We are a young tea-shop company and want a tea-brewing station in which a two-armed robot figure makes and serves tea in front of guests. Our first three must be in shops this season, so that we learn from real customers.

1. The robot handles our own ware on a serving counter. The figure is white, with a round head and slit eyes, as on our shop sign.
2. Each hand carries 2.3 kg. Every arm joint turns at up to 180 degrees a second.
3. The hands grip everything from a 12 mm lid knob to a 92 mm teapot.
4. At least one hand reaches any ware up to 550 mm left or right of the figure's middle and 480 mm in front of it.
5. Other tools must fit later, by ISO 9409-1-50-4-M6.
6. Floor space with arms at rest: 1,800 x 1,200 mm. Our lamp rail hangs at 2,200 mm, and raised arms must pass under it. Worktop height: 750 to 950 mm.
7. At most 200 kg without water, for our shops' lifts.
8. One 230 V socket through a standard C13 lead; 1,800 W at most.
9. No water connection. It carries 12 l of fresh water and takes back as much waste. A leaking container must not wet the shop floor.
10. A guest or the attendant can stop everything at once. The arms then hold their pose, and a trapped person can be freed without powering a motor.
11. A guest may lean on any edge of the counter with 500 N.
12. It works ten hours a day indoors, among splashes, and is wiped with a wet cloth. A joint's electronics can be replaced on site.
13. We need 40 a year at a production cost of 30,000 euros or less. The maker is a small machine builder with two fitters and no budget for hard moulds.

---

## What the tea service asks of an arm

The farthest ware lies at a corner of the service area. From the shoulder's lift axis that is sqrt(309² + 427² + 341²) = 628 mm. I give the arm 200 mm of upper arm, 244 mm from elbow to wrist, and 296 mm from wrist to finger pads: 740 mm stretched.

The worst load is 2.3 kg held out level. With estimated link masses, the lift axis needs 9.81 x (2.3 x 0.74 + 1.2 x 0.59 + 1.1 x 0.46 + 1.3 x 0.40 + 2.1 x 0.22 + 1.1 x 0.10) = 39 N m. A forearm 50 mm longer would add 2.3 N m and pass the 40 N m of the chosen reducer, so the links stop here.

## Choices that shape the station

| Question | Taken | What loses, and why |
|---|---|---|
| How the figure stands | Post behind the counter, bent forward into its back | A column under the belly would stand where the tap and part of the kettle's plate are |
| Axes per arm | Six | With five, a pouring hand cannot choose its place and all three angles freely |
| Left and right arm | The same build | Mirrored links could need up to ten casting patterns; these need five |
| Arm links | Sand castings | Five dies at an assumed 30,000 euros each are 3,750 euros a station in the first year |
| Worktop | 22 mm plywood, 18 kg | 20 mm stone weighs 1.23 x 0.02 x 2,700 = 66 kg and brings the station to about 228 kg |

## Twelve joints from three sizes

At 180 degrees a second, a 100 to 1 strain wave reducer runs its motor at 3,000 rpm. It has hardly any backlash; 5 arc minutes in a planetary reducer would be 1.1 mm at the pads. Motor torque below assumes 70% efficiency.

| Axis | Needs | Reducer, rated / peak | Motor gives | Brake holds |
|---|---|---|---|---|
| Shoulder roll, lift | 38, 39 N m | 40 / 82 N m | 43 N m | 100 N m |
| Elbow | 23 N m | 24 / 54 N m | 29 N m | 60 N m |
| Forearm roll, wrist pitch | 9 N m | 16 / 37 N m | 17 N m | 60 N m |
| Tool roll | about 1 N m | 16 / 37 N m | 17 N m | 60 N m |

One crossed roller bearing carries each output. Stretched along its roll axis, the arm tilts the first bearing with about 47 N m: 2 x 47 / 0.0421 = 2.2 kN, and 0.1 kN of weight, against 8.36 kN. At the elbow it is 1.4 kN against 3.83 kN.

The flexspline's boss drives by friction on both faces. At the shoulder, eight M3 screws at 3.33 kN give 2 x 0.15 x 8 x 3,330 x 0.012 = 96 N m, above the 82 N m peak. Two dowels catch it if it slips.

## A hand for knobs and pots

Two racks on one 16-tooth pinion open the pads from 10 to 100 mm. The servo's 1 N m at 8 mm radius gives 62 N a jaw. Holding 2.3 kg needs a friction of 22.6 / 125 = 0.18, so the pads are rubber.

## The post and the round body

The post is 76.1 x 4 mm steel tube. Lifting both payloads at full stretch adds 2 x 2.3 x 9.81 x 1.16 = 52 N m. Over the 480 mm rise this turns the top by 52 x 0.48 / 124,000 = 0.0002 rad, or 0.24 mm at the pads; the level run to the yoke adds about 0.1 mm. A 48.3 x 4 mm tube, 4.3 times as limp, would give 1.5 mm. The post also hides the cables. Its foot and the shoulder plates are faced after welding, because their tilt is multiplied at the hands.

The torso parts at a belt close to the centres of the post and arm openings. Chest and belly therefore close round the welded frame from above and below.

## A counter that stays dry inside

The frame is 40 x 40 x 2 mm tube. Steel panels are bonded to rolled hoops, on which the top's edge also lies. Tray and kettle plate drain into a waste tank. Both 15 l tanks stand in a pan with room for (596 x 396 - 2 x 160 x 320) x 118 mm³ = 15.8 l round them. A plywood partition keeps water from the mains units.

The socket's limit leads to an 800 W kettle. It heats 0.35 l by 80 K in about 150 s, without losses.

## Materials and processes at 40 a year

| Pieces | Material | Process | What it asks |
|---|---|---|---|
| Arm links | Aluminium A356 | Sand casting, bored | Walls mostly 4 to 5 mm, open mouths for the cores |
| Joint housings | Aluminium 6061 | Turning | Seats true to one axis |
| Flanges, bearing caps | Aluminium 7075 | Turning | Small screw heads bear on them |
| Rotor shafts | 42CrMo4 | Turning, grinding | Stock on the journals |
| Torso, fairings, link covers | PA12 | Powder printing, paint | No mould |
| Head halves | ABS | Vacuum forming | One dome shape |
| Frame, post | Steel S235 | Sawing, bending, welding | Seats machined last |
| Panels, doors | Steel DC01 | Laser cutting, rolling | Edges deburred by hand |
| Tray; kettle plate | Phenolic laminate; stainless 304 | Routing; laser cutting | Gutters in the tray that fall to its drain; a rim bonded on the plate |
| Racks | Phosphor bronze | Milling | Four sliding faces |

Reducers, motors, brakes, bearings, encoder rings, supplies, controller, safety contactor, pump, tanks and ware are bought.

## Wires through turning joints

Each joint has a hollow shaft and its own driver board. Five leads run from board to board in a smooth PTFE liner of 5.9 mm bore: motor supply, ground, brake supply and a data pair. Only the gripper's cord loops outside.

Either stop button cuts both supplies, and the spring brakes close. To free someone, a key selects the arm and a switch the joint. That brake opens while a button is held, with the motor supply dead. These controls sit at least 800 mm from the nearer shoulder, outside the pads' reach.

## Building and mending with two fitters

Joints are built and tested on the bench. The counter is closed first, then post and arm feet, torso, links from the shoulder outward, head and tap. Keyed plugs join the wiring, most of them behind caps and covers. For a new board, a joint is drawn from its link; encoder hub and anchor come off with screws, and nothing bonded is broken.

## Check against the brief

Safe service in front of guests is missed: the model below still lacks the sensors that stop the arms before a hand can reach them, and a release by hand for the grippers' brakes; both must be added before its release. Whether three stations can be in shops this season isn't shown: that work and the delivery times must first be planned.

| Need | Verdict |
|---|---|
| 1 Figure | Met: white, with a 550 mm ball head and 68 x 9 mm eye slits; the buyer has yet to compare it with the shop sign |
| 2 Load, speed | To be tested: on estimated masses the shoulder has only 2% left at rated torque when holding still, and a full load centred over 30 mm beyond the pads would use that up; the links must be weighed, and lightened if over the estimate |
| 3 Grip | Met in width: 10 to 100 mm; the friction of 0.18 for a full load must be measured on wet ware |
| 4 Reach | To be tested: the arm is long enough, 740 against 628 mm, but hands must lean at the corners and reach under the belly for the kettle; these poses must be worked out within the joints' ranges |
| 5 Tool face | Met: hole circle, threads, dowel and centring diameter; the recess is 6.5 mm deep, because in 4 mm, as the other flanges have, a longer tool spigot would not seat. At least 3.3 mm of metal stay under it. The 60 N m at which a wrist brake slips bend them with 60,000 x 8 / (3.14 x 17² x 3.3² / 6) = 291 MPa, and 7075 yields above 400 MPa |
| 6 Room | Met: about 1,550 x 1,040 mm with the release key in, 1,980 mm with an arm raised, worktop at 850 mm |
| 7 Mass | 180 kg estimated; to be weighed |
| 8 Supply | Met: C13 lead, and power by a limit in the controller. Arms 960, kettle 800, brakes and logic 77 W would make 1,837 W before controller, lights and losses, so the controller slows the arms to 5 A each while the kettle heats. With 41 W for controller and lights, and supplies of an assumed 85% efficiency, that is (2 x 48 x 5 + 77 + 41) / 0.85 + 800 = 1,504 W |
| 9 Water | Met: about 14 l usable fresh, 13 l waste; the pan's 15.8 l take a leaking tank's 15 l |
| 10 Stop and release | For the arms met in layout; to be tested. Missed for fingers caught between the pads: the release leaves the gripper's own brake shut, so its servo needs a release by hand |
| 11 Leaning | Met: 500 x 325 / (860 x 22² / 6) = 2.3 MPa in the top's overhang at the ends, if its whole width shares the load; 500 x 840 / 4 / 3,200 = 33 MPa in the front hoop. Plywood bears 20 MPa or more, and S235 yields at 235. Over the end feet, 500 x 0.345 = 173 N m tip against 180 x 9.81 x 0.42 = 742 N m of weight |
| 12 Duty, service | Board exchange met; life and splashes to be tested |
| 13 Cost | Not costed; sand castings, printed covers and one arm build serve it. Before release, all parts must be priced against 30,000 euros, and the two fitters' hours for 40 a year added up |

These weak spots stay open, above all the two that could hurt someone:

- The driver's transistors are estimated at 115 °C at rated current, but would pass their 150 °C limit if 12 A were held. Peaks must be short, so the driver must limit their time; the model has no such limit yet.
- A shoulder or elbow clamped with poor friction can slip onto its dowels below peak torque. The friction must be measured on cleaned faces; under the assumed 0.15, they need a coating that raises it.
- Joint stops are in software only. Near the ends of the lift range, an upper arm can meet head or belly. A hand between them could be crushed, and stops on the lift joint cannot make room for it: at any lift, the shoulder roll can bring the upper arm's near end to 321 mm from the centre of the head, whose radius is 275 mm, and the 46 mm left are too few for a hand, which needs 100 mm. Sensors must therefore stop both arms before anyone can reach in, so guests take their cups while the arms stand still; the sensors' places must be worked out from the measured stopping time.
- A 50 N pull at a door's corner opens it by an estimated 3 mm. The buyer must be asked whether that will do; if not, each door needs a second lock.
- The kettle's earth, the light press of the pins and the tightest cable ways need checking on the first station. A broken earth could give a shock, so the fitters measure it on every station before the kettle is first switched on: at most 0.1 ohm from the inlet's earth pin.

design.py (build123d, millimetres) builds the pieces and their assembly, and ends with product, the parts list, where each made piece names the folder of its shop programs. Part 1 of 6:

FILE: design.py
"""Tea-brewing station: a ball-headed figure with two six-axis arms, on a post over an oval counter."""
import functools
import itertools
import math
from collections import defaultdict, namedtuple
from dataclasses import dataclass

from build123d import *


# ---- Counter ----
TOP_Z, TOP_T = 850, 22
TOP_L, TOP_W, TOP_R, TOP_Y = 1530, 860, 310, -153
HOOP_INSET, HOOP_H, HOOP_T, HOOP_LOW = 14, 80, 3, 40
PANEL_T, PANEL_LOW, PANEL_H, PANEL_CORNER, PANEL_GAP = 1.5, 50, 755, 45, 6
DOOR_MID, DOOR_W, HINGE_GAP = 82, 360, 8
HINGE_OUT, HINGE_PAD = 4, (6, 24)  # a hinge's axis from the door's edge; the pad under each of its halves
STRAP, STRAP_STUDS, STRAP_HOLE = (76, 60, 2.5), (61, 18), 8.5  # it carries a hinge's socket half; its wide holes let the door be set 1 mm each way
STRAP_WASHER = (5.3, 15, 1.2)  # ISO 7093
BRACE, BRACE_WALL, BRACE_R, BRACE_GAP = 20, 1.5, 3, 3  # a frame of square tube stiffens each door, between the hoops
BRACE_FROM, STILES_X = 25, (76, 281)  # from the line where the doors meet
END_SEAM_Y, BACK_SEAM_X = -266, 300
TUBE, TUBE_WALL, TUBE_R, FRAME_X = 40, 2, 4, 420  # frame of square tube
SILL_Z, FOOT_Y = 60, 340
DECK_L, DECK_W, DECK_T = 880, 700, 12
OUTRIGGER_X, OUTRIGGER_END = 40, 450
MULLION, LOCK_X = (40, 10), 47  # the bar behind which the locks' cams turn, and the locks' distance from its middle
PARTITION_W, PARTITION_T, PARTITION_GROOVE, PARTITION_WAY = 742, 12, (12.2, 3), (283, 530, 60)  # water on its left, mains on its right; cables pass high up
UNDER_TOP = TOP_Z - TOP_T
HOOP_L, HOOP_W, HOOP_R = TOP_L - 2 * HOOP_INSET, TOP_W - 2 * HOOP_INSET, TOP_R - HOOP_INSET
PANEL_R = HOOP_R + 0.1  # leaves room for glue
INSIDE_W = HOOP_W - 2 * HOOP_T
RAIL_Y = (INSIDE_W - TUBE) / 2
DECK_Z = SILL_Z + TUBE
UPRIGHT_L = UNDER_TOP - TUBE - DECK_Z
RAIL_L = 2 * FRAME_X - TUBE
OUTRIGGER_L = OUTRIGGER_END - (TOP_Y - RAIL_Y)  # from the middle of the front rail, clear of the door's frame
CORNER_X, CORNER_Y = HOOP_L / 2 - HOOP_R, HOOP_W / 2 - HOOP_R
TOP_SCREWS_Y, DECK_SCREWS_Y = (-300, 0, 300), (-250, 250)
EARTH_X = 150  # earth studs on the lower rear rail and in the back panel
INLET_AT = (115, 240)  # in the back panel
STOP_ROUND, STOP_Z, STOP_HOLE = 40, 720, 22.3  # the guests' stop button, by its angle round the left front corner
RELEASE_ROUND, RELEASE_Z = 75, (660, 600, 550)  # key, joint selector and button of the brake release, round the right front corner and out of the arms' reach
DOOR_EARTH = (-40, -180)  # stud on each door, from the door's middle
HINGES_Z = (HOOP_LOW + HOOP_H, UNDER_TOP - HOOP_H)
BRACE_L, STILE_L = STILES_X[1] + BRACE / 2 - BRACE_FROM, HINGES_Z[1] - HINGES_Z[0] - 2 * (BRACE + BRACE_GAP)

# ---- On the counter ----
TRAY_L, TRAY_W, TRAY_H, TRAY_AT = 880, 318, 45, (102, -251)
TRAY_RIM, TRAY_BASIN, TRAY_CORNER = 14, 5, 12
TRAY_BAYS = (((-366, -100), (148, 208)), ((372, -100), (136, 208)), ((-400, 103), (204, 112)))  # middle and size of the three steps in its outline
LOW_SEAT, TALL_SEAT, SEAT_PEG = (80, 25), (58, 48), (30, 6)
LOW_SEATS = ((-124, -352), (-22, -356), (106, -356), (226, -356))
TALL_SEATS = ((-197, -225), (-19, -262))
DRAIN_AT, DRAIN_D, DRAIN_T = (-125, -250), 84, 2
DRAIN_PIPE, DRAIN_PIPE_WALL, DRAIN_PIPE_L = 16, 1, 42  # it hangs free in the waste, so the tray lifts off
GUTTER_W, GUTTER_DEEP, GUTTER_FALL, GUTTER_KNEE = 8, 12, 0.01, (10, 0.1)  # gutters run from the drain through the seats' sockets to the tray's ends
GUTTERS = ((DRAIN_AT, *LOW_SEATS[:2], (410, -356)), (DRAIN_AT, TALL_SEATS[1], (500, -236)), (DRAIN_AT, TALL_SEATS[0], (-295, -140)), (DRAIN_AT, (-300, -400)))
WASTE_D, WASTE_L, WASTE_FLANGE, BARB_D, BARB_L, HOSE_WALL = 30, 32, (44, 1.5), 16, 30, 2.5
STOP_PLATE_AT, STOP_PLATE, STOP_PLATE_STOP, STOP_PLATE_RESET = (640, -313), (64, 104, 12), -22, 26  # the attendant's stop and reset, behind the tea chest
REST_AT, CADDY_AT, CHEST_AT, BAR_AT, JAR_AT = (-345, -148), (296, -272), (474, -394), (447, -300), (462, -185)
CUP_ROW, CUP_PITCH = (-72, -478), 147
STAND_AT, STAND_PLATE = (-434, -382), (186, 186, 30)
CHUTE_AT, CHUTE_PLATE, CHUTE_D = (-528, -202), (115, 105, 14), 66
KETTLE_PLATE_AT, KETTLE_PLATE = (-85, 95), (220, 150, 22)
KETTLE_AT, TAP_AT, TAP_TURN = (-88, 90), (-2, 62), -118
FILL_BAY, KETTLE_RIM, KETTLE_DRAIN = 120, (6, 6), (6, 126)  # the kettle is filled in a bay of the plate under the tap, away from its base; width and height of the plate's rim
PLINTH = (70, 100, 10)  # it holds the kettle's base higher than the rim
KETTLE_GLAND, KETTLE_LEADS, KETTLE_EARTH = 20, ((-2, 7), (4, 3)), (-140, 120)  # the gland's thread, place and size of its two cables, and the stud under the plate
PLATE_T = 3
MOUND_T, MOUND_EDGE, STAND_FLANK, CHUTE_FLANK = 8, 2, 15, 11  # stand and chute plates rise from a thin edge by a flank of this width
TAP_D, TAP_WALL, TAP_R, TAP_TOP, TAP_SPAN, TAP_DROP, TAP_BELOW = 19, 1.5, 40, 1120, 90, 95, TOP_T
TAP = Pos(*TAP_AT, TAP_TOP) * Rot(0, 0, TAP_TURN)  # where the tap's riser and its top run would meet
FILL_AT = tuple((TAP * Pos(-TAP_SPAN - TAP_D, 0)).position)[:2]

# ---- Figure ----
HEAD_R, HEAD_WALL, HEAD_AT, HEAD_NOD, HEAD_TURN = 275, 3, (0, 7, 1550), 5, 5
SEAM_NORMAL, SEAM_OFFSET, SEAM_W, SEAM_DEEP = (0.62, -0.15, 0.77), -52, 2, 1.2
EYE = (41, 18, 68, 9)  # azimuth, latitude, length, width
EAR = (89, 23.5, 70, 12)
NECK_HOLE, NECK_SHIFT = 305, -13
VISOR_T, VISOR_LAP, BEZEL_W, BEZEL_GAP = 2, 7, 7, 1  # a bezel stands round the pane, flush with the head
SPIDER_T, SPIDER_BEND, SPOKE_W, SPIDER_HUB, TAB_GAP = 5, 7.5, 22, 60, 0.5
TORSO_R, TORSO_WALL, TORSO_AT, NECK_GAP = 169, 3, (0, 20, 1317), 1.5
BELT_Z, BELT_NOTCH, BELT_GAP = -62, (42, 22, 17), 1.2  # the notch: half-width above, half-width below, depth
RING_NORMAL, RING_OFFSET, RING_D, RING_BORE, RING_T = (0.82, -0.31, -0.48), 149, 160, 142, 6
ARM_HOLE = 128
POST_D, POST_WALL, POST_Y, POST_BEND = 76.1, 4, 370, 150
POST_PLATE, POST_BOLTS = (190, 146, 12), (75, 55)
POST_HOLE, POST_BUSH = 60, 30  # for cables, in the foot and in the seat under it
WELD_STOCK = {10: 12, 12: 15}  # plates that are faced after welding, and the sheet that they are cut from
POST_PLATE_Z = UNDER_TOP - 2 * TUBE
YOKE, YOKE_WALL, YOKE_R, YOKE_Z = 100, 4, 8, 1252
SHOULDER_PLATE, SHOULDER_PLATE_T, SHOULDER_HOLE = 120, 10, 56
MAST_PLATE, MAST_PLATE_T, MAST_BOLTS = 90, 8, 80
CHEST_BAR_X, CHEST_BAR = 54, (10, 8)  # the chest's two bars go down past the mast plate and lie between the shoulder plates
BELT_LUGS, BELT_LUG_R = (55, 125, 239, 301), 139

# ---- Arms ----
ROOT_AT, ROOT_DOWN, ROOT_FORWARD = (181, -34, 1228), 15, 18  # middle of the seam of J1, and the lean of its axis
SHOULDER_L, UPPER_ARM_L, ELBOW_OFFSET, FOREARM_L, HAND_L = 65, 200, 87, 228, 78
BIG_R, SMALL_R = 38, 36
LIFT_FACE, ROLL_FACE, PITCH_FACE = 103, 73, 31  # output faces of J2 and J3, of J4 and of J5, from the arm's plane or the axis before
BEAM_IN, BEAM_SPLIT, BEAM_OUT, BEAM_R, WAIST_R = 92, 113, 127, (41, 39.5), 480
BEAM_WALL, BEAM_FLOOR, COVER_WALL, COVER_SCREWS = 4, 5, 2.2, (18, (55, 145))
BEAM_BOX = (42, 158)  # between these stations a wall under the cover closes the beam against twist
BACK, WRIST_BACK = 40, 36
FOREARM_OUT, PITCH_CAP_H, PITCH_CAP_R = 106, 21, 15  # to take a whole joint module
CAP_D, CAP_T, CAP_BOLTS, CAP_HOLE, BACK_WALL = 46, 2.5, 39, 30, 8  # service caps
FOOT_D, FOOT_T, FOOT_BOLTS, FOOT_L = 106, 8, 92, 66
FOREARM_ROWS = ((-164, 0, 36, 36), (-148, 0, 36, 36), (-130, 5, 36, 35.5), (-110, 19, 35, 34), (-90, 42, 31, 33), (-70, 66, 25, 32), (-50, 81, 19, 31), (-30, 86, 16, 31), (-8, 86, 16, 31))  # along J4, middle, half depth, half width
CAST_WALL = 4
FLOOR_NOTCH = (6, 26, 14, 0.2)  # a socket's floor is cut away where the link's other passage runs into it: width, angle, depth from the mouth and step behind the bore
POSE = {"right": (147, 16, 124, -150, -10, -25), "left": (-99, -24, 121, 66, 85, -150)}
LIMITS = (None, (-150, 150), (-120, 183.5), None, (-124, 124), None)  # the roll axes turn half a turn each way; within these ranges the controller keeps the arms off head, belly, post and counter
AXES = ("shoulder roll", "shoulder lift", "elbow", "forearm roll", "wrist pitch", "tool roll")

# ---- Joint modules. z runs toward the output; the backing disc on the flexspline's boss meets the output bearing at z = 0. ----
RATIO, SPEED = 100, 180
CAP_RING_T, CLAMP_RING_T, RUN_GAP, FLANGE_T, PILOT, SPIGOT_L = 3.5, 4, 1, 9, 1.5, 9
SLIP, TIGHT, JOURNAL = 0.03, 0.03, 0.01  # off a spigot that slides in; on a shaft under a pressed hub; on a journal under a ball bearing
CLAMP_GAP, CAP_SKIRT = 0.3, 1.5  # under the bearing cap, the flange's hub and the gear housing, so that all the screws' pull goes through what they clamp
CUP_ROOM, RIM_RELIEF = 1, 0.6  # the housings stand this far off the flexspline's side, and off its open rim
BACKING_T = 1.5  # ground disc between the flexspline's boss and the output bearing's inner ring
KEY_PIN, DOWEL, BIG_DOWEL, PIN_TIGHT = (3, 6), (4, 12), (6, 16), 0.01  # hardened pins, m6 in H7 holes, driven in with retaining compound
DOWEL_SEAT, DOWEL_SLOT, FOOT_DOWELS = 6.05, 8, (60, 240)  # the feet of post and arms go over one dowel with a hole, and over the other with a slot
BOSS_DOWEL_SEAT = 4.1  # the flexspline is ordered with its two dowel holes finished to this size, H7, and slides over the dowels
KEY_OUT, KEY_FROM, KEYWAY = 1, 3, (1.8, 5, 1)  # a key pin stands out of a spigot, this far from the socket's mouth; its keyway's depth, length and corner
MODULE_KEY, FLANGE_KEY = 15, 0  # angles of the key pins
SIDE_HOLES = {"Shoulder": (8.1, 9.1), "Elbow": (6.85, 9), "Wrist": (6, 7)}  # depths of thread and drill in a motor housing's spigot; the elbow's drill goes through into the winding's groove
SPRING_D, SPRING_BORE, SPRING_T, SPRING_H = 23.6, 21, 0.3, 0.7  # wave washer before the front ball bearing, at its working height
SPRING_LIP, SHIELD_LIP = 0.8, 1.5  # the rear ball bearing lies between the end shield's lip and the brake, and takes the reducer's thrust both ways
SHAFT_BORE, SHAFT_END, BALL_BEARING = 10, 14, (15, 24, 5)  # 6802
SHAFT_SEAL, SEAL_SEAT = (21, 3), 4  # it runs on the front journal and keeps the reducer's grease from motor and brake; the depth of its seat
BOSS_WALL = 1.4  # round the front ball bearing, where that lies inside the rotor
CABLE_TUBE, CABLE_TUBE_WALL, LINER = 8, 0.5, (5.9, 6.7)
LINER_BUSH, LINER_PLAY = (5, 5, 11), 0.3  # bore, length and collar of the bush in the flange; the liner is shut in between it and the lead anchor's eye
LIP_SEAL, TUBE_BUSH_L = (12, 3), 8  # in the two ends of the rotor shaft, round the cable tube
SEAL_SQUEEZE = 1 / 3  # of the foam rings in the running gaps
SHIELD_T, BRAKE_T, BRAKE_BOLTS, SPACER_L, LEAD_R, LEAD_HOLE = 5, 11, 42, 3, 21.5, 4.5
BRAKE_HEX, BRAKE_HUB_L = 16.5, 7  # the hub on which the brake disc floats
BOARD_D, BOARD_T, BOARD_HOLE, BOARD_SCREW_HOLE, BOARD_FLAT = 56, 1.6, 9, 2.7, 26.8  # two flats let the leads of motor and arm pass the rim
CODE_RING_D, CODE_RING_T, CODE_GAP, READER_R = 29, 2, 1.3, 11.25  # one encoder ring lies on each side of the board, with its steel back turned away
MOTOR_HUB, MOTOR_HUB_T, HUB_PILOT, HUB_SLOT = (17, 26, 19), 1.5, 2, (2, 1.2)  # diameters of spigot, shoulder and nose of the nut that carries the motor's ring; its spanner slot
OUTPUT_HUB, OUTPUT_HUB_L, HUB_LIP = (11, 15), 6, 0.8  # spigot and collar of the hub that carries the output's ring; its lip lies on the cable tube's end
HUB_SCREW, HUB_SCREW_Z, HUB_SCREWS = (2.5, 3), 1.4, (147, 207)  # a key reaches both between the parts on the board
MOTOR_HUB_L = BRAKE_T + SPACER_L - CODE_GAP - BRAKE_HUB_L
HUB_THREAD_L = MOTOR_HUB_L - HUB_PILOT
TUBE_BEHIND = CODE_GAP + OUTPUT_HUB_L - HUB_LIP  # from the board's rear to the cable tube's end
ANCHOR_H, ANCHOR_T, ANCHOR_POST, ANCHOR_ARM, ANCHOR_EYE = 9.5, 1.6, 6, 4, 11
ANCHOR_SLEEVE, ANCHOR_HOLE = (2.7, 4), 4.2  # a steel sleeve is bonded into each post of the lead anchor, so that the brake's screws clamp no nylon
COMB_AT, COMB_LEAN, COMB, COMB_SLOT = (12.7, 8.2), 47, (2.5, 5), (12.5, 2.2)  # the anchor's bar: its distance from the axis and from the board, its section, and the slot that holds the leads flat
# Screw terminals on the board's rear, with their mouths toward the axis: angle, radius of the mouths, pitch and poles.
Terminal = namedtuple("Terminal", "angle mouth pitch poles")
BUS_IN = Terminal(270, 20.2, 2.54, ("+48V", "GND", "BRAKES", "BUS_A", "BUS_B"))
BUS_OUT = Terminal(30, 19.9, 2.54, ("TOOL", *BUS_IN.poles))
MOTOR_TERMINAL, BRAKE_TERMINAL, MOUTH_H = Terminal(180, 19, 3.5, ("W", "V", "U")), Terminal(303, 20.2, 2.54, ("COIL", "BRAKES")), 3
BUS_LEAD, MOTOR_LEAD, THIN_LEAD, BRAKE_LEAD, LEAD_BEND, BRAKE_BEND = 1.8, 1.5, 1.2, 1, 5.5, 3.5  # those of the bus are 1 mm2 and 0.25 mm2 in FEP
BUS_LEADS = {"+48V": (BUS_LEAD, "red"), "GND": (BUS_LEAD, "black"), "BRAKES": (THIN_LEAD, "orange"), "BUS_B": (THIN_LEAD, "white"), "BUS_A": (THIN_LEAD, "yellow")}  # in their order round the bundle
TOOL_LEADS = {"TOOL": (THIN_LEAD, "red"), "GND": (THIN_LEAD, "black"), "BUS_B": (THIN_LEAD, "white"), "BUS_A": (THIN_LEAD, "yellow")}
BUNDLE_R, BUS_PLUG, TOOL_PLUG, PLUG_ASIDE = 1.55, (24, 14, 6), (11, 9, 4), 4  # the mated plugs; behind a service cap they lie off the axis
FOREARM_PLUG_Z, FOREARM_LOOPS, YOKE_LOOP = -127, (17, 16), 30  # radii of the service loops: the plugs in forearm and yoke are mated in the hand, and then pushed in
RECESS_D, RECESS_L, LINK_BOLTS = 31.5, 4, 50
TOOL_D, TOOL_BOLTS, TOOL_RECESS_L = 63, 50, 6.5  # ISO 9409-1-50-4-M6
SIX, FOUR, THREE = (30, 90, 150, 210, 270, 330), (30, 150, 210, 330), (90, 210, 330)
Gear = namedtuple("Gear", "name d width bolts depth pitch boss boss_t bore boss_bolts boss_screws grams")
Roller = namedtuple("Roller", "name bore d width pitch roller grams")
Motor = namedtuple("Motor", "name d stack length gap_d bore rim grams")
Brake = namedtuple("Brake", "name d grams")


@dataclass(frozen=True)
class Size:
    """One size of joint: its bought units, and the stations along its axis that follow from them."""
    name: str
    gear: Gear
    roller: Roller
    motor: Motor
    brake: Brake
    wall: float  # from the circular spline to the rotor
    spigot: float
    sleeve: float
    nose: float
    flange: float
    through: int  # length of the screws through gear housing and circular spline
    boss_screw: int
    side_screw: int
    side_angles: tuple
    link_angles: tuple  # of the screws in the flange's face
    rated: float
    peak: float

    cap_z = property(lambda s: s.roller.width + CAP_RING_T)
    disc_z = property(lambda s: s.cap_z + RUN_GAP)
    face_z = property(lambda s: s.disc_z + FLANGE_T)
    nose_z = property(lambda s: s.roller.width - CAP_SKIRT - CLAMP_GAP)
    clamp_z = property(lambda s: -BACKING_T - s.gear.boss_t)
    head_z = property(lambda s: s.boss_screw + s.clamp_z - CLAMP_RING_T)  # the seat of the flexspline's screws, whose tips end flush with the clamp ring
    gear_z = property(lambda s: -BACKING_T - s.gear.depth)
    cup_r = property(lambda s: s.gear.pitch / 2 + CUP_ROOM)
    spring_z = property(lambda s: s.gear_z - SEAL_SEAT - SPRING_LIP - SPRING_H)
    seat_z = property(lambda s: s.gear_z - PILOT)
    rotor_z = property(lambda s: s.gear_z - s.wall)
    stack_z = property(lambda s: s.rotor_z - 2)
    overhang = property(lambda s: (s.motor.length - s.motor.stack) / 2)
    winding_z = property(lambda s: s.stack_z + s.overhang + 0.55)  # floor of the pocket for the winding's head
    winding_r = property(lambda s: s.motor.d / 2 - s.motor.rim + 0.8)
    shield_z = property(lambda s: s.stack_z - s.motor.stack - max(s.overhang + 1, 5))
    brake_z = property(lambda s: s.shield_z - SHIELD_T)
    board_z = property(lambda s: s.brake_z - BRAKE_T - SPACER_L)
    tube_from = property(lambda s: s.clamp_z + 1.2)
    tube_to = property(lambda s: s.board_z - BOARD_T - TUBE_BEHIND)
    shaft_from = property(lambda s: s.gear_z + s.gear.width - 0.5)
    shaft_to = property(lambda s: s.board_z + CODE_GAP)
    boss_dowels = property(lambda s: evenly(2, 180 / s.gear.boss_screws))
    link_dowel = property(lambda s: sum(s.link_angles[1:3]) / 2)


SLIM_ROLLER = Roller("crossed roller bearing 25 x 41 x 8, split outer ring, sealed, 3.83 kN", 25, 41, 8, 32, 3, (29, 21))
SLIM_BRAKE = Brake("slim spring-applied brake 0.6 N m, 48 V 5 W, hexagon hub with bore 14, 48 x 11", 48, (92, 10, 4))
LARGE = Size("Shoulder", Gear("strain wave reducer, cup component set 20, 100 to 1, 40 N m, hollow wave generator", 70, 7.5, 62, 28.8, 50.8, 32, 3, 16, 24, 8, (130, 38, 84)),
             Roller("crossed roller bearing 30 x 55 x 10, split outer ring, sealed, 8.36 kN", 30, 55, 10, 42.1, 3.8, (71, 49)),
             Motor("frameless torque motor 60 x 13, bore 33, 48 V, 0.62 N m, peak 1.8 N m", 60, 13, 22, 43, 33, 1.8, (175, 66)),
             Brake("slim spring-applied brake 1 N m, 48 V 7 W, hexagon hub with bore 14, 56 x 11", 56, (135, 10, 4)), 14.5, 70, 67, 70.5, 68, 45, 25, 10, SIX, tuple(range(15, 360, 30)), 40, 82)
MEDIUM = Size("Elbow", Gear("strain wave reducer, cup component set 17, 100 to 1, 24 N m, hollow wave generator", 60, 6.5, 54, 27.9, 43.2, 27.2, 3, 11, 19, 6, (75, 30, 45)), SLIM_ROLLER,
              Motor("frameless torque motor 50 x 14, bore 28, 48 V, 0.42 N m, peak 1.2 N m", 50, 14, 20.5, 35, 28, 1.6, (108, 39)), SLIM_BRAKE, 7, 66, 60, 62.5, 60, 40, 20, 10, FOUR, tuple(range(0, 360, 60)), 24, 54)
SMALL = Size("Wrist", Gear("strain wave reducer, flat component set 17, 100 to 1, 16 N m, hollow wave generator", 60, 5, 54, 12.5, 43.2, 27.2, 2.5, 11, 19, 6, (55, 18, 27)), SLIM_ROLLER,
             Motor("frameless torque motor 50 x 8, bore 28, 48 V, 0.25 N m, peak 0.7 N m", 50, 8, 14.5, 35, 28, 1.6, (76, 26)), SLIM_BRAKE, 7, 66, 60, 62.5, 64, 25, 20, 8, FOUR, (), 16, 37)
BAND_L = 28
LIFT_MOUTH = LIFT_FACE - LARGE.face_z + LARGE.seat_z
ELBOW_MOUTH = LIFT_FACE - MEDIUM.face_z + MEDIUM.seat_z
SMALL_L = SMALL.face_z - SMALL.seat_z
ROOT_L = LARGE.disc_z - LARGE.seat_z + FOOT_L  # from the seam of J1 to the shoulder plate

# ---- Grippers. z runs out from the tool flange; the jaws slide along x. ----
ADAPTER_D, ADAPTER_T, NECK_D, NECK_Z, NECK_BOLTS = 70, 12, 30, 34, 20
GRIP_L, GRIP_W, GRIP_CORNER, GRIP_FLOOR, GRIP_POCKET, GRIP_Z = 80, 50, 5, 6, (68, 42, 9), 92
GRIP_BOLTS, GUIDE_FLOOR, GRIP_COVER_T, CORD_HOLE = (35, 21), 5, 3, 5
SERVO_D, SERVO_L, SERVO_BOLTS, SERVO_SHAFT, SERVO_HEX = 32, 46, 29, 6, 5
MODULE, TEETH, BACKLASH = 1, 16, 0.1
RACK_L, RACK_W, RACK_H, RACK_PLAY = 54, 10, 8, 0.08
JAW_MIN, JAW, JAW_MAX = 7, 22, 52  # from the middle to a finger's inner face: shut, as drawn and open
FINGER_T, FINGER_L, RIB_L, RIB_W, RIB_Y, RIB_BACK = 8, 100, 24, 6, 13, 28
RIB_H, HEEL_W, HEEL_H, FINGER_W = GRIP_COVER_T + RACK_PLAY + 0.3, 16, 20, 34  # the heel's rib passes through the cover
RIB_SCREWS, HEEL_SCREWS = (-8, 8), (5, 15)
PAD, PAD_T, PAD_AT, PAD_TURN = (40, 20), 2, (14, 113), 45
PITCH_R = MODULE * TEETH / 2
RACK_Y, PINION_ROOM = PITCH_R - MODULE + RACK_W / 2, PITCH_R + MODULE + 1
GUIDE_H = GUIDE_FLOOR + RACK_H + RACK_PLAY

# ---- Standard screws: head diameter, head height, key ----
SUNK = {2.5: (5.6, 1.55, 1.5), 3: (6.72, 1.86, 2), 4: (8.96, 2.48, 2.5), 6: (13.44, 3.72, 4)}  # ISO 10642
SOCKET = {2.5: (4.5, 2.5, 2), 3: (5.5, 3, 2.5), 4: (7, 4, 3), 5: (8.5, 5, 4), 6: (10, 6, 5), 12: (18, 12, 10)}  # ISO 4762
PITCH = {2.5: 0.45, 3: 0.5, 4: 0.7, 5: 0.8, 6: 1, 12: 1.75, 14: 1}  # M14 is a fine thread
CLEAR = {2.5: 2.9, 3: 3.4, 4: 4.5, 5: 5.5, 6: 6.6, 12: 13.5}
NUTS = {5: (8, 4.7), 12: (18, 10.8, 6)}  # across flats, and the heights of ISO 4032 and ISO 4035
SNUG = 0.4  # rubber bushes, sleeves and boots are this much too large for their holes, or too small for what they cover
SINK = 0.25  # a countersunk head lies this far under the face

UP, DOWN = (0, 0, 1), (0, 0, -1)
ON_FLOOR = (Align.CENTER, Align.CENTER, Align.MIN)
Drill = namedtuple("Drill", "at along d depth tap tap_depth sink ream", defaults=(0, 0, 0, 0))


# ======== Features that many pieces share ========

def polar(r, angle, z=0):
    return (r * math.cos(math.radians(angle)), r * math.sin(math.radians(angle)), z)


def evenly(count, start=0):
    return [start + 360 * k / count for k in range(count)]


def clearance(at, along, m, depth, sunk=False):
    return Drill(tuple(at), tuple(along), CLEAR[m], depth, sink=SUNK[m][0] + 2 * SINK if sunk else 0)


def tapped(at, along, m, depth):
    """A thread of that depth; the drill goes two pitches deeper."""
    return Drill(tuple(at), tuple(along), m - PITCH[m], depth + 2 * PITCH[m], m, depth)


def tapped_through(at, along, m, wall):
    return tapped(at, along, m, wall + 2.2 * PITCH[m])


def reamed(at, along, d, depth):
    return Drill(tuple(at), tuple(along), d - 0.2, depth, ream=d)


def moved(place, drills):
    return [h._replace(at=tuple((place * Pos(h.at)).position), along=tuple((Rot(place.orientation) * Pos(h.along)).position)) for h in drills]


def chamfered(points):
    """An outline whose corners (r, z, c) are broken by c."""
    out = []
    for before, p, after in zip(points[-1:] + points[:-1], points, points[1:] + points[:1]):
        for q in (before, after) if len(p) > 2 else (None,):
            f = p[2] / math.dist(p[:2], q[:2]) if q else 0
            out.append((p[0] + f * (q[0] - p[0]), p[1] + f * (q[1] - p[1])) if q else p)
    return out


def turned(points, at=Location(), mode=Mode.ADD):
    """Revolves an outline of (radius, z) about the z of a place."""
    frame = Plane(at)
    with BuildSketch(Plane(frame.origin, frame.x_dir, -frame.y_dir)) as outline:
        with BuildLine():
            Polyline(chamfered(list(points)), close=True)
        make_face()
    return revolve(outline.sketch, Axis(frame.origin, frame.z_dir), mode=mode)


def drilled(drills):
    """Cuts holes with their drill points, threads and countersinks."""
    tools = []
    for h in drills:
        r = (h.ream or h.d) / 2
        mouth = h.tap / 2 or r
        side = [(h.sink / 2, -1), (h.sink / 2, 0), (mouth, h.sink / 2 - mouth)] if h.sink else [(mouth, -1)]
        side += [(mouth, h.tap_depth), (r, h.tap_depth)] if h.tap else []
        outline = Face(Wire.make_polygon([(x, 0, z) for x, z in [(0, -1), *side, (r, h.depth), (0, h.depth + 0.3 * h.d)]]))
        tools.append(Plane(h.at, z_dir=h.along) * Solid.revolve(outline, 360, Axis.Z))
    add(tools, mode=Mode.SUBTRACT)


def routed(drills):
    """Holes that an end mill circles: their floors are flat."""
    add([Solid.make_cylinder(h.d / 2, h.depth, Plane(h.at, z_dir=h.along)) for h in drills], mode=Mode.SUBTRACT)


def dowel_slot(place, depth):
    """It runs along the x of a place, toward the other dowel."""
    with BuildSketch(Plane(place)) as slot:
        SlotOverall(DOWEL_SLOT, DOWEL_SEAT)
    extrude(slot.sketch, depth, mode=Mode.SUBTRACT)


def plate(outline, thickness, drills=()):
    with BuildPart() as part:
        extrude(outline, thickness)
        if drills:
            drilled(drills)
    return part.part


def round_piece(outline, drills=()):
    with BuildPart() as part:
        turned(outline)
        if drills:
            drilled(drills)
    return part.part


def ring(bore, d, z0, z1):
    return round_piece([(bore / 2, z0), (d / 2, z0), (d / 2, z1), (bore / 2, z1)])


def along_y(y, x=0, z=0, way=1):
    """The frame of a joint that lies along y."""
    return Location(Plane((x, y, z), x_dir=(0, 0, 1) if way > 0 else (1, 0, 0), z_dir=(0, way, 0)))


# ======== Standard parts ========

def make_screw(m, length, sunk=False):
    head, height, key = (SUNK if sunk else SOCKET)[m]
    top = 0 if sunk else height
    with BuildPart() as screw:
        turned([(0, -length), (m / 2, -length, m / 10), *([(m / 2, -height)] if sunk else [(m / 2, 0), (head / 2, 0)]), (head / 2, top), (0, top)])
        with BuildSketch(Plane.XY.offset(top)):
            RegularPolygon(key / 2, 6, major_radius=False)
        extrude(amount=-0.55 * height, mode=Mode.SUBTRACT)
    return screw.part


def make_tapping_screw(d, length):
    with BuildPart() as screw:
        turned([(0, -length), (d / 2, -length, d / 4), (d / 2, 0), (d, 0), (d, 0.74 * d, d / 4), (0, 0.74 * d)])
        with Locations((0, 0, 0.74 * d)):
            Box(d, d / 5, d / 2, mode=Mode.SUBTRACT)
            Box(d / 5, d, d / 2, mode=Mode.SUBTRACT)
    return screw.part


def make_pin(d, z0, z1):
    return round_piece([(0, z0), (d / 2, z0, d / 12), (d / 2, z1, d / 12), (0, z1)])


def make_dowel(size):  # its end lies on z = 0
    return make_pin(size[0] + PIN_TIGHT, -size[1], 0)


def make_nut(m, thin=False):
    flats, height = NUTS[m][0], NUTS[m][1 + thin]
    with BuildPart() as nut:
        with BuildSketch():
            RegularPolygon(flats / 2, 6, major_radius=False)
            Circle(m / 2, mode=Mode.SUBTRACT)
        extrude(amount=height)
    return nut.part


def make_bush(bore, d, length, collar):  # it guards a cable; the collar lies on z = 0
    return round_piece([(bore / 2, -length), ((d + SNUG) / 2, -length, 0.4), ((d + SNUG) / 2, 0), (collar / 2, 0), (collar / 2, 1.5, 0.4), (bore / 2, 1.5, 0.4)])


def make_weld_stud():  # ISO 13918 PT M5 x 12
    return round_piece([(0, 0), (3.25, 0), (3.25, 1), (2.5, 1), (2.5, 12, 0.5), (0, 12)])


def make_earth_lug():
    with BuildPart() as lug:
        with BuildSketch():
            Circle(4.75)
            Rectangle(7, 3.4, align=(Align.MIN, Align.CENTER))
            Circle(2.65, mode=Mode.SUBTRACT)
        extrude(amount=0.8)
        turned([(1.2, 6.5), (2, 6.5), (2, 12), (1.2, 12)], Pos(0, 0, 2) * Rot(0, 90, 0))
    return lug.part


# ======== Joint modules: bought units ========

def make_circular_spline(s):
    g = s.gear
    outline = [(0.501 * g.pitch, s.gear_z), (g.d / 2, s.gear_z, 0.5), (g.d / 2, s.gear_z + g.width, 0.5), (0.501 * g.pitch, s.gear_z + g.width)]
    return round_piece(outline, [Drill(polar(g.bolts / 2, a, s.gear_z), UP, 3.5, g.width + 1) for a in evenly(6)])


def boss_holes(s, z, depth, seat=DOWEL[0]):
    """For the screws that clamp the flexspline's boss (class 12.9, 2 N m) and, last, for the two dowels that tie backing disc and clamp ring to the flange, so that both faces of the boss drive."""
    r = s.gear.boss_bolts / 2
    return [clearance(polar(r, a, z), DOWN, 3, depth) for a in evenly(s.gear.boss_screws)] + [reamed(polar(r, a, z), DOWN, seat, depth) for a in s.boss_dowels]


def make_flexspline(s):
    g, t = s.gear, 0.5
    r, teeth, floor = 0.4965 * g.pitch, s.gear_z + g.width, s.clamp_z
    outline = [(g.bore / 2, -BACKING_T), (g.boss / 2, -BACKING_T), (g.boss / 2, floor + t), (r - 0.3, floor + t, 1.5), (r - 0.3, teeth + 0.5), (r, teeth), (r, s.gear_z),
               (r - 0.3 - t, s.gear_z), (r - 0.3 - t, floor, 1.2), (g.bore / 2, floor)]
    return round_piece(outline, boss_holes(s, -BACKING_T, g.boss_t + 0.5, BOSS_DOWEL_SEAT))


def make_wave_generator(s):
    g = s.gear
    r, race, back, front = 0.4965 * g.pitch - 0.9, 0.41 * g.pitch, s.gear_z + 0.3, s.gear_z + g.width - 0.5
    return round_piece([(SHAFT_END / 2, s.gear_z - 0.5), (9.5, s.gear_z - 0.5), (9.5, back), (race - 1.2, back), (race - 1.2, back + 1.5), (race + 1.2, back + 1.5), (race + 1.2, back),
                        (r, back), (r, front), (SHAFT_END / 2, front)])


def make_roller_outer(s):
    b = s.roller
    p, h, mid = b.pitch / 2 + 0.25, 0.707 * b.roller, b.width / 2
    return round_piece([(p, 0), (b.d / 2, 0, 0.4), (b.d / 2, b.width, 0.4), (p, b.width), (p, mid + h), (p + h, mid), (p, mid - h)])


def make_roller_inner(s):
    b = s.roller
    p, h, mid = b.pitch / 2 - 0.25, 0.707 * b.roller, b.width / 2
    return round_piece([(b.bore / 2, 0, 0.4), (p, 0), (p, mid - h), (p + h + 0.25, mid), (p, mid + h), (p, b.width), (b.bore / 2, b.width, 0.4)])


def make_stator(s):
    m = s.motor
    front, back, out, inner = s.stack_z, s.stack_z - m.stack, m.d / 2 - m.rim, m.gap_d / 2 + 1.3
    return round_piece([(m.gap_d / 2, front), (inner, front), (inner, front + s.overhang, 1.2), (out, front + s.overhang, 1.2), (out, front), (m.d / 2, front, 0.3),
                        (m.d / 2, back), (out, back), (out, back - s.overhang, 1.2), (inner, back - s.overhang, 1.2), (inner, back), (m.gap_d / 2, back)])


def make_rotor(s):
    r, outside, back = s.motor.bore / 2, s.motor.gap_d / 2 - 0.6, s.rotor_z - s.motor.stack - 4
    return round_piece([(r, back, 0.3), (outside, back), (outside, s.rotor_z), (r, s.rotor_z, 0.3)])


def make_ball_bearing_inner():
    bore, _, width = BALL_BEARING
    return round_piece([(bore / 2, 0, 0.3), (8.95, 0), (8.95, width / 2 - 1), (9.95, width / 2), (8.95, width / 2 + 1), (8.95, width), (bore / 2, width, 0.3)])


def make_ball_bearing_outer():
    _, d, width = BALL_BEARING
    return round_piece([(9, 0), (d / 2, 0, 0.3), (d / 2, width, 0.3), (9, width), (9, width / 2 + 1), (10, width / 2), (9, width / 2 - 1)])


def make_wave_washer():
    def crest_line(d):
        rise = (SPRING_H - SPRING_T) / 2
        return Edge.make_spline([polar(d / 2, a, rise + rise * math.cos(math.radians(3 * a))) for a in evenly(36)], periodic=True)

    with BuildPart() as washer:
        extrude(Face.make_surface_from_curves(crest_line(SPRING_BORE), crest_line(SPRING_D)), SPRING_T, UP)
    return washer.part


def make_lip_seal(shaft, size):  # its open side lies on z = 0, toward the grease
    (d, width), lip = size, (shaft - SNUG / 2) / 2
    r = (d + SNUG / 2) / 2
    return round_piece([(r, 0), (r, -width, 0.3), (lip + 0.5, -width), (lip, -0.7), (lip + 0.4, -0.3), (lip + 1.1, -width + 0.8), (r - 0.7, -width + 0.8), (r - 0.7, 0)])


def make_tube_bush():
    return round_piece([(CABLE_TUBE / 2 + 0.04, 0), ((SHAFT_BORE + TIGHT) / 2, 0, 0.3), ((SHAFT_BORE + TIGHT) / 2, TUBE_BUSH_L, 0.3), (CABLE_TUBE / 2 + 0.04, TUBE_BUSH_L, 0.3)])


def make_cable_liner(s):
    """A plain length of tube, pushed in from behind. It stands out of both ends of the steel tube, whichever stop it lies on."""
    return ring(*LINER, s.board_z - BOARD_T - ANCHOR_H + ANCHOR_T + LINER_PLAY, s.head_z - LINER_BUSH[1])


def make_lead_sleeve():
    return ring(LEAD_HOLE - 1, LEAD_HOLE + SNUG, -3, SHIELD_T + 0.5)


def make_brake_body(s):
    r = s.brake.d / 2
    with BuildPart() as body:  # pressure plate, room for the disc, coil, and a recess for the encoder ring
        turned([(10, 0), (r, 0), (r, -BRAKE_T, 0.5), (16, -BRAKE_T), (16, 2.5 - BRAKE_T), (10, 2.5 - BRAKE_T), (10, -3.5), (18, -3.5), (18, -1.5), (10, -1.5)])
        drilled([clearance(polar(BRAKE_BOLTS / 2, a), DOWN, 2.5, BRAKE_T + 1) for a in THREE])
        with Locations((-r, 0, -BRAKE_T / 2)):  # way for the motor's leads
            Box(2 * (r - LEAD_R) + 5, 5, BRAKE_T, mode=Mode.SUBTRACT)
    return body.part


def make_brake_disc():
    with BuildPart() as disc:
        with BuildSketch(Plane.XY.offset(-1.6)):
            Circle(17.5)
            RegularPolygon(BRAKE_HEX / 2 + 0.04, 6, major_radius=False, mode=Mode.SUBTRACT)
        extrude(amount=-1.8)
    return disc.part


def make_brake_hub():  # its nose bears on the rear ball bearing's inner ring
    with BuildPart() as hub:
        with BuildSketch(Plane.XY.offset(-1)):
            RegularPolygon(BRAKE_HEX / 2, 6, major_radius=False)
        extrude(amount=1 - BRAKE_HUB_L)
        Cylinder(BRAKE_HEX / 2 - 0.05, 1, align=(Align.CENTER, Align.CENTER, Align.MAX))
        Hole(SHAFT_END / 2)
    return hub.part


def make_encoder_ring(bore):
    return ring(bore, CODE_RING_D, 0, CODE_RING_T)


def make_plug_pair(size):  # two keyed halves, mated along x
    length, width, height = size
    with BuildPart() as pair:
        with BuildSketch(Plane.YZ) as section:
            Rectangle(width, height)
            chamfer(section.vertices().group_by(Axis.X)[0], height / 4)
        extrude(amount=length / 2, both=True)
    return pair.part


def make_spacer():
    return ring(2.7, 4.5, -SPACER_L, 0)


def make_anchor_sleeve():
    return ring(*ANCHOR_SLEEVE, -ANCHOR_H, 0)


SEALS = {"Shoulder": (LARGE.nose + 0.3, 2 * BIG_R - 0.5, RUN_GAP), "Elbow": (MEDIUM.spigot + 0.3, 2 * BIG_R - 2.5, RUN_GAP),
         "Wrist": (SMALL.nose + 0.3, 2 * SMALL_R - 0.5, 2 * RUN_GAP), "Tool": (37.5, 43, RUN_GAP)}  # bore, outside, and the gap that it closes


def make_seal_ring(kind):  # drawn unsqueezed
    bore, d, gap = SEALS[kind]
    return ring(bore, d, 0, gap / (1 - SEAL_SQUEEZE))


# ======== Joint modules: made pieces ========

def gear_housing_outline(s):
    """Seats for the output bearing and the circular spline. At the shoulder and in the wrist its outside is the joint's band."""
    g, b = s.gear, s.roller
    front, cup, spline = s.nose_z, s.cup_r, s.gear_z + g.width
    outside = {"Shoulder": [(BIG_R, s.seat_z, 0.4), (BIG_R, s.seat_z + BAND_L, 0.4), (s.nose / 2, s.seat_z + BAND_L), (s.nose / 2, front, 0.3)],
               "Elbow": [(s.spigot / 2, s.seat_z, 0.4), (s.spigot / 2, front, 0.4)],
               "Wrist": [(SMALL_R, s.seat_z, 0.4), (SMALL_R, s.cap_z - RUN_GAP, 0.4), (s.nose / 2 + 0.3, s.cap_z - RUN_GAP, 0.3), (s.nose / 2 + 0.3, front)]}[s.name]
    lip = b.pitch / 2 + 1.5
    return [*outside, (b.d / 2, front, 0.4), (b.d / 2, 0), (lip, 0), (lip, -BACKING_T - 1.6), (cup, -BACKING_T - 1.6), (cup, spline), (g.d / 2, spline), (g.d / 2, s.seat_z, 0.3)]


def gear_housing_holes(s):
    holes = [clearance(polar(s.gear.bolts / 2, a, s.nose_z), DOWN, 3, s.nose_z - s.gear_z - s.gear.width + 1, sunk=True) for a in evenly(6)]
    return holes + [tapped(polar(s.gear.bolts / 2, a, s.nose_z), DOWN, 3, 7) for a in evenly(6, 30)]


def make_gear_housing(s):
    return round_piece(gear_housing_outline(s), gear_housing_holes(s))


def bearing_cap_outline(s):
    b = s.roller
    inner = b.pitch / 2 + 2.5
    return [(b.d / 2, b.width - CAP_SKIRT, 0.3), (s.nose / 2, b.width - CAP_SKIRT, 0.3), (s.nose / 2, s.cap_z, 0.3), (inner, s.cap_z, 0.3), (inner, b.width), (b.d / 2, b.width)]


def bearing_cap_holes(s):
    return [clearance(polar(s.gear.bolts / 2, a, s.cap_z), DOWN, 3, CAP_RING_T + CAP_SKIRT + 1, sunk=True) for a in evenly(6, 30)]


def make_bearing_cap(s):
    return round_piece(bearing_cap_outline(s), bearing_cap_holes(s))


def backing_outline(s):
    with BuildSketch() as outline:
        Circle(s.roller.pitch / 2 - 1)
        Circle(s.gear.bore / 2 + 0.1, mode=Mode.SUBTRACT)
    return outline.sketch


def make_backing_disc(s):
    return plate(backing_outline(s), BACKING_T, boss_holes(s, BACKING_T, BACKING_T + 1))


def flange_outline(s, d=None):
    g, b, r = s.gear, s.roller, (d or s.flange) / 2 - SLIP / 2
    recess, well, floor = max(RECESS_D, g.boss_bolts + 11) / 2, g.boss_bolts / 2 + 3.5, s.face_z - (TOOL_RECESS_L if d else RECESS_L)
    hole, pilot, hub, shoulder, web = CABLE_TUBE / 2, (g.bore - SLIP) / 2, (b.bore - SLIP / 2) / 2, b.pitch / 2 - 1, b.pitch / 2 + 2
    return [(hole, -BACKING_T - 1), (pilot, -BACKING_T - 1, 0.3), (pilot, CLAMP_GAP), (hub, CLAMP_GAP, 0.3), (hub, b.width), (shoulder, b.width), (shoulder, b.width + 0.6), (web, b.width + 0.6), (web, s.disc_z),
            (r, s.disc_z, 0.3), (r, s.face_z, 0.5), (recess, s.face_z, 0.4), (recess, floor), (well, floor, 0.3), (well, s.head_z), (hole, s.head_z, 0.5)]


def key_hole(d, angle, z):
    return reamed(polar(d / 2, angle, z), polar(-1, angle), KEY_PIN[0], KEY_PIN[1] - KEY_OUT + 0.5)


def flange_key(s):
    return key_hole(s.flange, FLANGE_KEY, s.disc_z + KEY_FROM)


def module_key(s):
    return key_hole(s.spigot, MODULE_KEY, s.seat_z - KEY_FROM)


def flange_dowel(s):
    return reamed(polar(LINK_BOLTS / 2, s.link_dowel, s.face_z), DOWN, DOWEL[0], DOWEL[1] / 2 + 0.5)


def flange_holes(s, fixing):
    """fixing: the next link is screwed on from the "side", from the "face", or it is a "tool"."""
    holes = boss_holes(s, s.head_z, s.head_z + 1)
    if "side" in fixing:
        holes += [tapped(polar(s.flange / 2, a, s.face_z - FLANGE_T / 2), polar(-1, a), 3, 8) for a in s.side_angles] + [flange_key(s)]
    if "face" in fixing:
        holes += [tapped_through(polar(LINK_BOLTS / 2, a, s.face_z), DOWN, 4, FLANGE_T) for a in s.link_angles] + [flange_dowel(s)]
    if "tool" in fixing:
        holes += [tapped_through(polar(TOOL_BOLTS / 2, a, s.face_z), DOWN, 6, FLANGE_T) for a in evenly(4, 45)]
        holes += [Drill(polar(TOOL_BOLTS / 2, 0, s.face_z), DOWN, 5.8, FLANGE_T + 2, ream=6)]
    return holes


def make_flange(s, fixing):
    return round_piece(flange_outline(s, TOOL_D if fixing == "tool" else None), flange_holes(s, fixing))


def clamp_ring_outline(s):
    g, hole = s.gear, CABLE_TUBE / 2 + 0.05
    return [(hole, s.clamp_z - CLAMP_RING_T, 0.3), (g.boss / 2, s.clamp_z - CLAMP_RING_T, 0.3), (g.boss / 2, s.clamp_z, 0.4), ((g.bore - SLIP) / 2, s.clamp_z), ((g.bore - SLIP) / 2, s.tube_from, 0.3), (hole, s.tube_from)]


def clamp_ring_holes(s):
    return [h if h.ream else tapped_through(h.at, DOWN, 3, CLAMP_RING_T) for h in boss_holes(s, s.clamp_z, CLAMP_RING_T + 1)]


def make_clamp_ring(s):
    return round_piece(clamp_ring_outline(s), clamp_ring_holes(s))


def make_cable_tube(s):  # turns with the output and carries its encoder ring; its far end runs in a bush of the rotor shaft
    return ring(CABLE_TUBE - 2 * CABLE_TUBE_WALL, CABLE_TUBE, s.tube_to, s.tube_from)

def motor_housing_outline(s):
    """A relief behind flexspline and wave generator; seats for the shaft seal and, behind a lip, for the wave washer and the front ball bearing; then those of stator and end shield."""
    m, seat, seal, throat = s.motor, BALL_BEARING[1] / 2, SHAFT_SEAL[0] / 2, SHAFT_SEAL[0] / 2 - 1
    spigot, pilot, floor, lip = (s.spigot - SLIP) / 2, (s.gear.d - SLIP) / 2, s.winding_z if s is LARGE else s.stack_z, s.spring_z + SPRING_H
    front = [(pilot, s.gear_z, 0.3), (pilot, s.seat_z - CLAMP_GAP), (spigot, s.seat_z - CLAMP_GAP, 0.3)] if pilot < spigot else [(pilot, s.gear_z, 0.3)]
    pocket = [(s.winding_r, s.stack_z), (s.winding_r, floor)] if s is LARGE else []
    relief = [(seal, s.gear_z - RIM_RELIEF, 0.4), (s.cup_r, s.gear_z - RIM_RELIEF), (s.cup_r, s.gear_z)]
    return [*relief, *front, (spigot, s.seat_z - SPIGOT_L, 0.5), (s.sleeve / 2, s.seat_z - SPIGOT_L), (s.sleeve / 2, s.brake_z, 0.5),
            (m.d / 2 + 0.5, s.brake_z, 0.3), (m.d / 2 + 0.5, s.shield_z), (m.d / 2 + 0.025, s.shield_z), (m.d / 2 + 0.025, s.stack_z), *pocket, (seat, floor, 0.3),
            (seat, lip), (throat, lip), (throat, s.gear_z - SEAL_SEAT), (seal, s.gear_z - SEAL_SEAT)]


BOSS_R = BALL_BEARING[1] / 2 + BOSS_WALL


def motor_housing_holes(s):
    reach, (thread, drill) = s.through + SINK - s.nose_z + s.gear_z, SIDE_HOLES[s.name]
    return ([tapped(polar(s.gear.bolts / 2, a, s.gear_z), DOWN, 3, reach + 0.8) for a in evenly(6)] + [module_key(s)]
            + [tapped(polar(s.spigot / 2, a, s.seat_z - SPIGOT_L / 2), polar(-1, a), 3, thread)._replace(depth=drill) for a in s.side_angles]
            + [clearance(polar(s.sleeve / 2, a + 60, s.brake_z + SHIELD_T / 2 + 0.5), polar(-1, a + 60), 2.5, 6, sunk=True) for a in THREE])


def make_motor_housing(s):
    with BuildPart() as housing:
        turned(motor_housing_outline(s))
        if s is not LARGE:  # the winding's head lies in a milled groove round the bearing's boss
            turned([(BOSS_R, s.stack_z), (s.winding_r, s.stack_z), (s.winding_r, s.winding_z), (BOSS_R, s.winding_z)], mode=Mode.SUBTRACT)
        drilled(motor_housing_holes(s))
    return housing.part


def end_shield_outline(s):
    r, seat, width = (s.motor.d + 1 - SLIP) / 2, BALL_BEARING[1] / 2, BALL_BEARING[2]
    return [(seat, 0, 0.3), (r, 0, 0.3), (r, SHIELD_T, 0.2), (seat + 3, SHIELD_T), (seat + 3, width + SHIELD_LIP, 0.3), (seat - 1.5, width + SHIELD_LIP, 0.3), (seat - 1.5, width), (seat, width)]


def end_shield_holes(s):
    return ([tapped_through(polar(BRAKE_BOLTS / 2, a), UP, 2.5, SHIELD_T) for a in THREE] + [Drill(polar(LEAD_R, 180), UP, LEAD_HOLE, SHIELD_T + 1)]
            + [tapped(polar(s.motor.d / 2 + 0.5, a + 60, SHIELD_T / 2 + 0.5), polar(-1, a + 60), 2.5, 6.2) for a in THREE])


def make_end_shield(s):
    return round_piece(end_shield_outline(s), end_shield_holes(s))


def rotor_shaft_outline(s):
    """Wave generator, shaft seal, front bearing, rotor, rear bearing and brake hub follow each other on it; the encoder nut goes on its threaded end."""
    end, journal, collar, seat = (SHAFT_END + TIGHT) / 2, (BALL_BEARING[0] + JOURNAL) / 2, 8.75, (s.motor.bore - SLIP) / 2
    front, back, rotor_end = s.shaft_from, s.shaft_to, s.rotor_z - s.motor.stack - 4
    first, second, flank = s.spring_z - BALL_BEARING[2], s.brake_z + BALL_BEARING[2], s.brake_z + BALL_BEARING[2] + SHIELD_LIP + 0.7
    nose, thread = min(s.rotor_z, first - 0.5), back + HUB_THREAD_L
    return [(SHAFT_BORE / 2, front - LIP_SEAL[1]), (LIP_SEAL[0] / 2, front - LIP_SEAL[1]), (LIP_SEAL[0] / 2, front, 0.3), (end, front, 0.3), (end, s.gear_z - 0.5), (journal, s.gear_z - 1),
            (journal, first), (collar, first), (collar, nose), (seat, nose, 0.4), (seat, rotor_end), (seat + 1, rotor_end), (seat + 1, flank), (collar, flank), (collar, second),
            (journal, second), (journal, s.brake_z + 0.6), (end, s.brake_z + 0.1), (end, thread + 0.5), (SHAFT_END / 2, thread + 0.2), (SHAFT_END / 2, back, 0.6), (SHAFT_BORE / 2, back, 0.3)]


def make_rotor_shaft(s):
    return round_piece(rotor_shaft_outline(s))


def encoder_nut_outline():
    """From the ring's face: M14 x 1, then a pilot on the ground shaft. Its nose is tightened against the brake's hub, which squares it and sets the reader's gap."""
    (spigot, shoulder, nose), pilot, flank = ((d - SLIP) / 2 for d in MOTOR_HUB), (SHAFT_END + TIGHT + SLIP) / 2, CODE_RING_T + MOTOR_HUB_T
    return [(SHAFT_END / 2, 0), (spigot, 0, 0.2), (spigot, CODE_RING_T), (shoulder, CODE_RING_T, 0.2), (shoulder, flank, 0.2), (nose, flank), (nose, MOTOR_HUB_L, 0.2),
            (pilot, MOTOR_HUB_L, 0.2), (pilot, HUB_THREAD_L), (SHAFT_END / 2, HUB_THREAD_L)]


def make_encoder_nut():  # it screws off with its ring, and frees the brake
    with BuildPart() as nut:
        turned(encoder_nut_outline())
        Box(MOTOR_HUB[1], *HUB_SLOT, align=ON_FLOOR, mode=Mode.SUBTRACT)
    return nut.part


def encoder_hub_outline():
    """The cable tube's end lies on z = 0."""
    spigot, collar, bore, lip, face = (OUTPUT_HUB[0] - SLIP) / 2, OUTPUT_HUB[1] / 2, (CABLE_TUBE + SLIP) / 2, CABLE_TUBE / 2 - CABLE_TUBE_WALL + 0.05, OUTPUT_HUB_L - HUB_LIP
    return [(lip, -HUB_LIP), (collar, -HUB_LIP, 0.3), (collar, face - CODE_RING_T, 0.2), (spigot, face - CODE_RING_T), (spigot, face, 0.2), (bore, face, 0.2), (bore, 0), (lip, 0)]


ENCODER_HUB_HOLES = [tapped_through(polar(OUTPUT_HUB[1] / 2, a, HUB_SCREW_Z), polar(-1, a), HUB_SCREW[0], (OUTPUT_HUB[1] - CABLE_TUBE) / 2) for a in HUB_SCREWS]


def make_encoder_hub():  # it slides off with its ring, and frees the board
    return round_piece(encoder_hub_outline(), ENCODER_HUB_HOLES)


def board_outline():
    with BuildSketch() as outline:
        Circle(BOARD_D / 2)
        Circle(BOARD_HOLE / 2, mode=Mode.SUBTRACT)
        with Locations(*[polar(BRAKE_BOLTS / 2, a) for a in THREE]):
            Circle(BOARD_SCREW_HOLE / 2, mode=Mode.SUBTRACT)
        with Locations(*[Rot(0, 0, t.angle) * Pos(BOARD_FLAT, 0) for t in (MOTOR_TERMINAL, BUS_IN)]):
            Rectangle(BOARD_D, BOARD_D, align=(Align.MIN, Align.CENTER), mode=Mode.SUBTRACT)
    return outline.sketch


def make_driver_board():  # bare board; the side at z = 0 looks away from the brake
    return plate(board_outline(), BOARD_T)


ANCHOR_POSTS = (BUS_OUT.angle - 60, BUS_OUT.angle + 60)


def make_lead_anchor():
    """A bridge over the encoder hub. The leads leave the liner by its eye and lie flat in the slot of its bar, so that their twist never reaches the terminal"""
    posts, eye = [polar(BRAKE_BOLTS / 2, a) for a in ANCHOR_POSTS], LINER[0] / 2
    with BuildPart() as anchor:
        with BuildSketch(Plane.XY.offset(-ANCHOR_H)):
            Circle(ANCHOR_EYE / 2)
            for a in ANCHOR_POSTS:
                Rectangle(BRAKE_BOLTS / 2, ANCHOR_ARM, a, align=(Align.MIN, Align.CENTER))
            Circle(eye, mode=Mode.SUBTRACT)
        extrude(amount=ANCHOR_T)
        fillet(anchor.edges().filter_by(GeomType.CIRCLE).group_by(SortBy.RADIUS)[0].sort_by(Axis.Z)[0], 1)
        with Locations(Rot(0, 0, BUS_OUT.angle) * Pos(COMB_AT[0], 0, -COMB_AT[1]) * Rot(0, -COMB_LEAN, 0)):
            Box(COMB[0], math.dist(*posts), COMB[1])
            Box(COMB[0], *COMB_SLOT, mode=Mode.SUBTRACT)
        with Locations(*[Pos(p) * Pos(0, 0, -ANCHOR_H) for p in posts]):
            Cylinder(ANCHOR_POST / 2, ANCHOR_H, align=ON_FLOOR)
            Cylinder(ANCHOR_POST / 2 + 2, ANCHOR_H, align=(Align.CENTER, Align.CENTER, Align.MAX), mode=Mode.SUBTRACT)  # room for the screws' heads
            Hole(ANCHOR_HOLE / 2)
    return anchor.part


# ======== Arm links: aluminium castings, bored at their mouths ========

# A mouth's frame lies on its face, with z pointing out. steps: (diameter, depth) of its bores; core: the diameter as cast; key, notch: the angles of its keyway and of a notch in its floor.
Mouth = namedtuple("Mouth", "at outside steps core holes key notch", defaults=(None, None))


def socket(at, outside, d, angles, core, deeper=(), key=MODULE_KEY, notch=None):
    holes = [clearance(polar(outside / 2, a, -SPIGOT_L / 2), polar(-1, a), 3, (outside - d) / 2 + 1, sunk=True) for a in angles]
    return Mouth(at, outside, ((d, SPIGOT_L), *deeper), core, holes, key, notch)
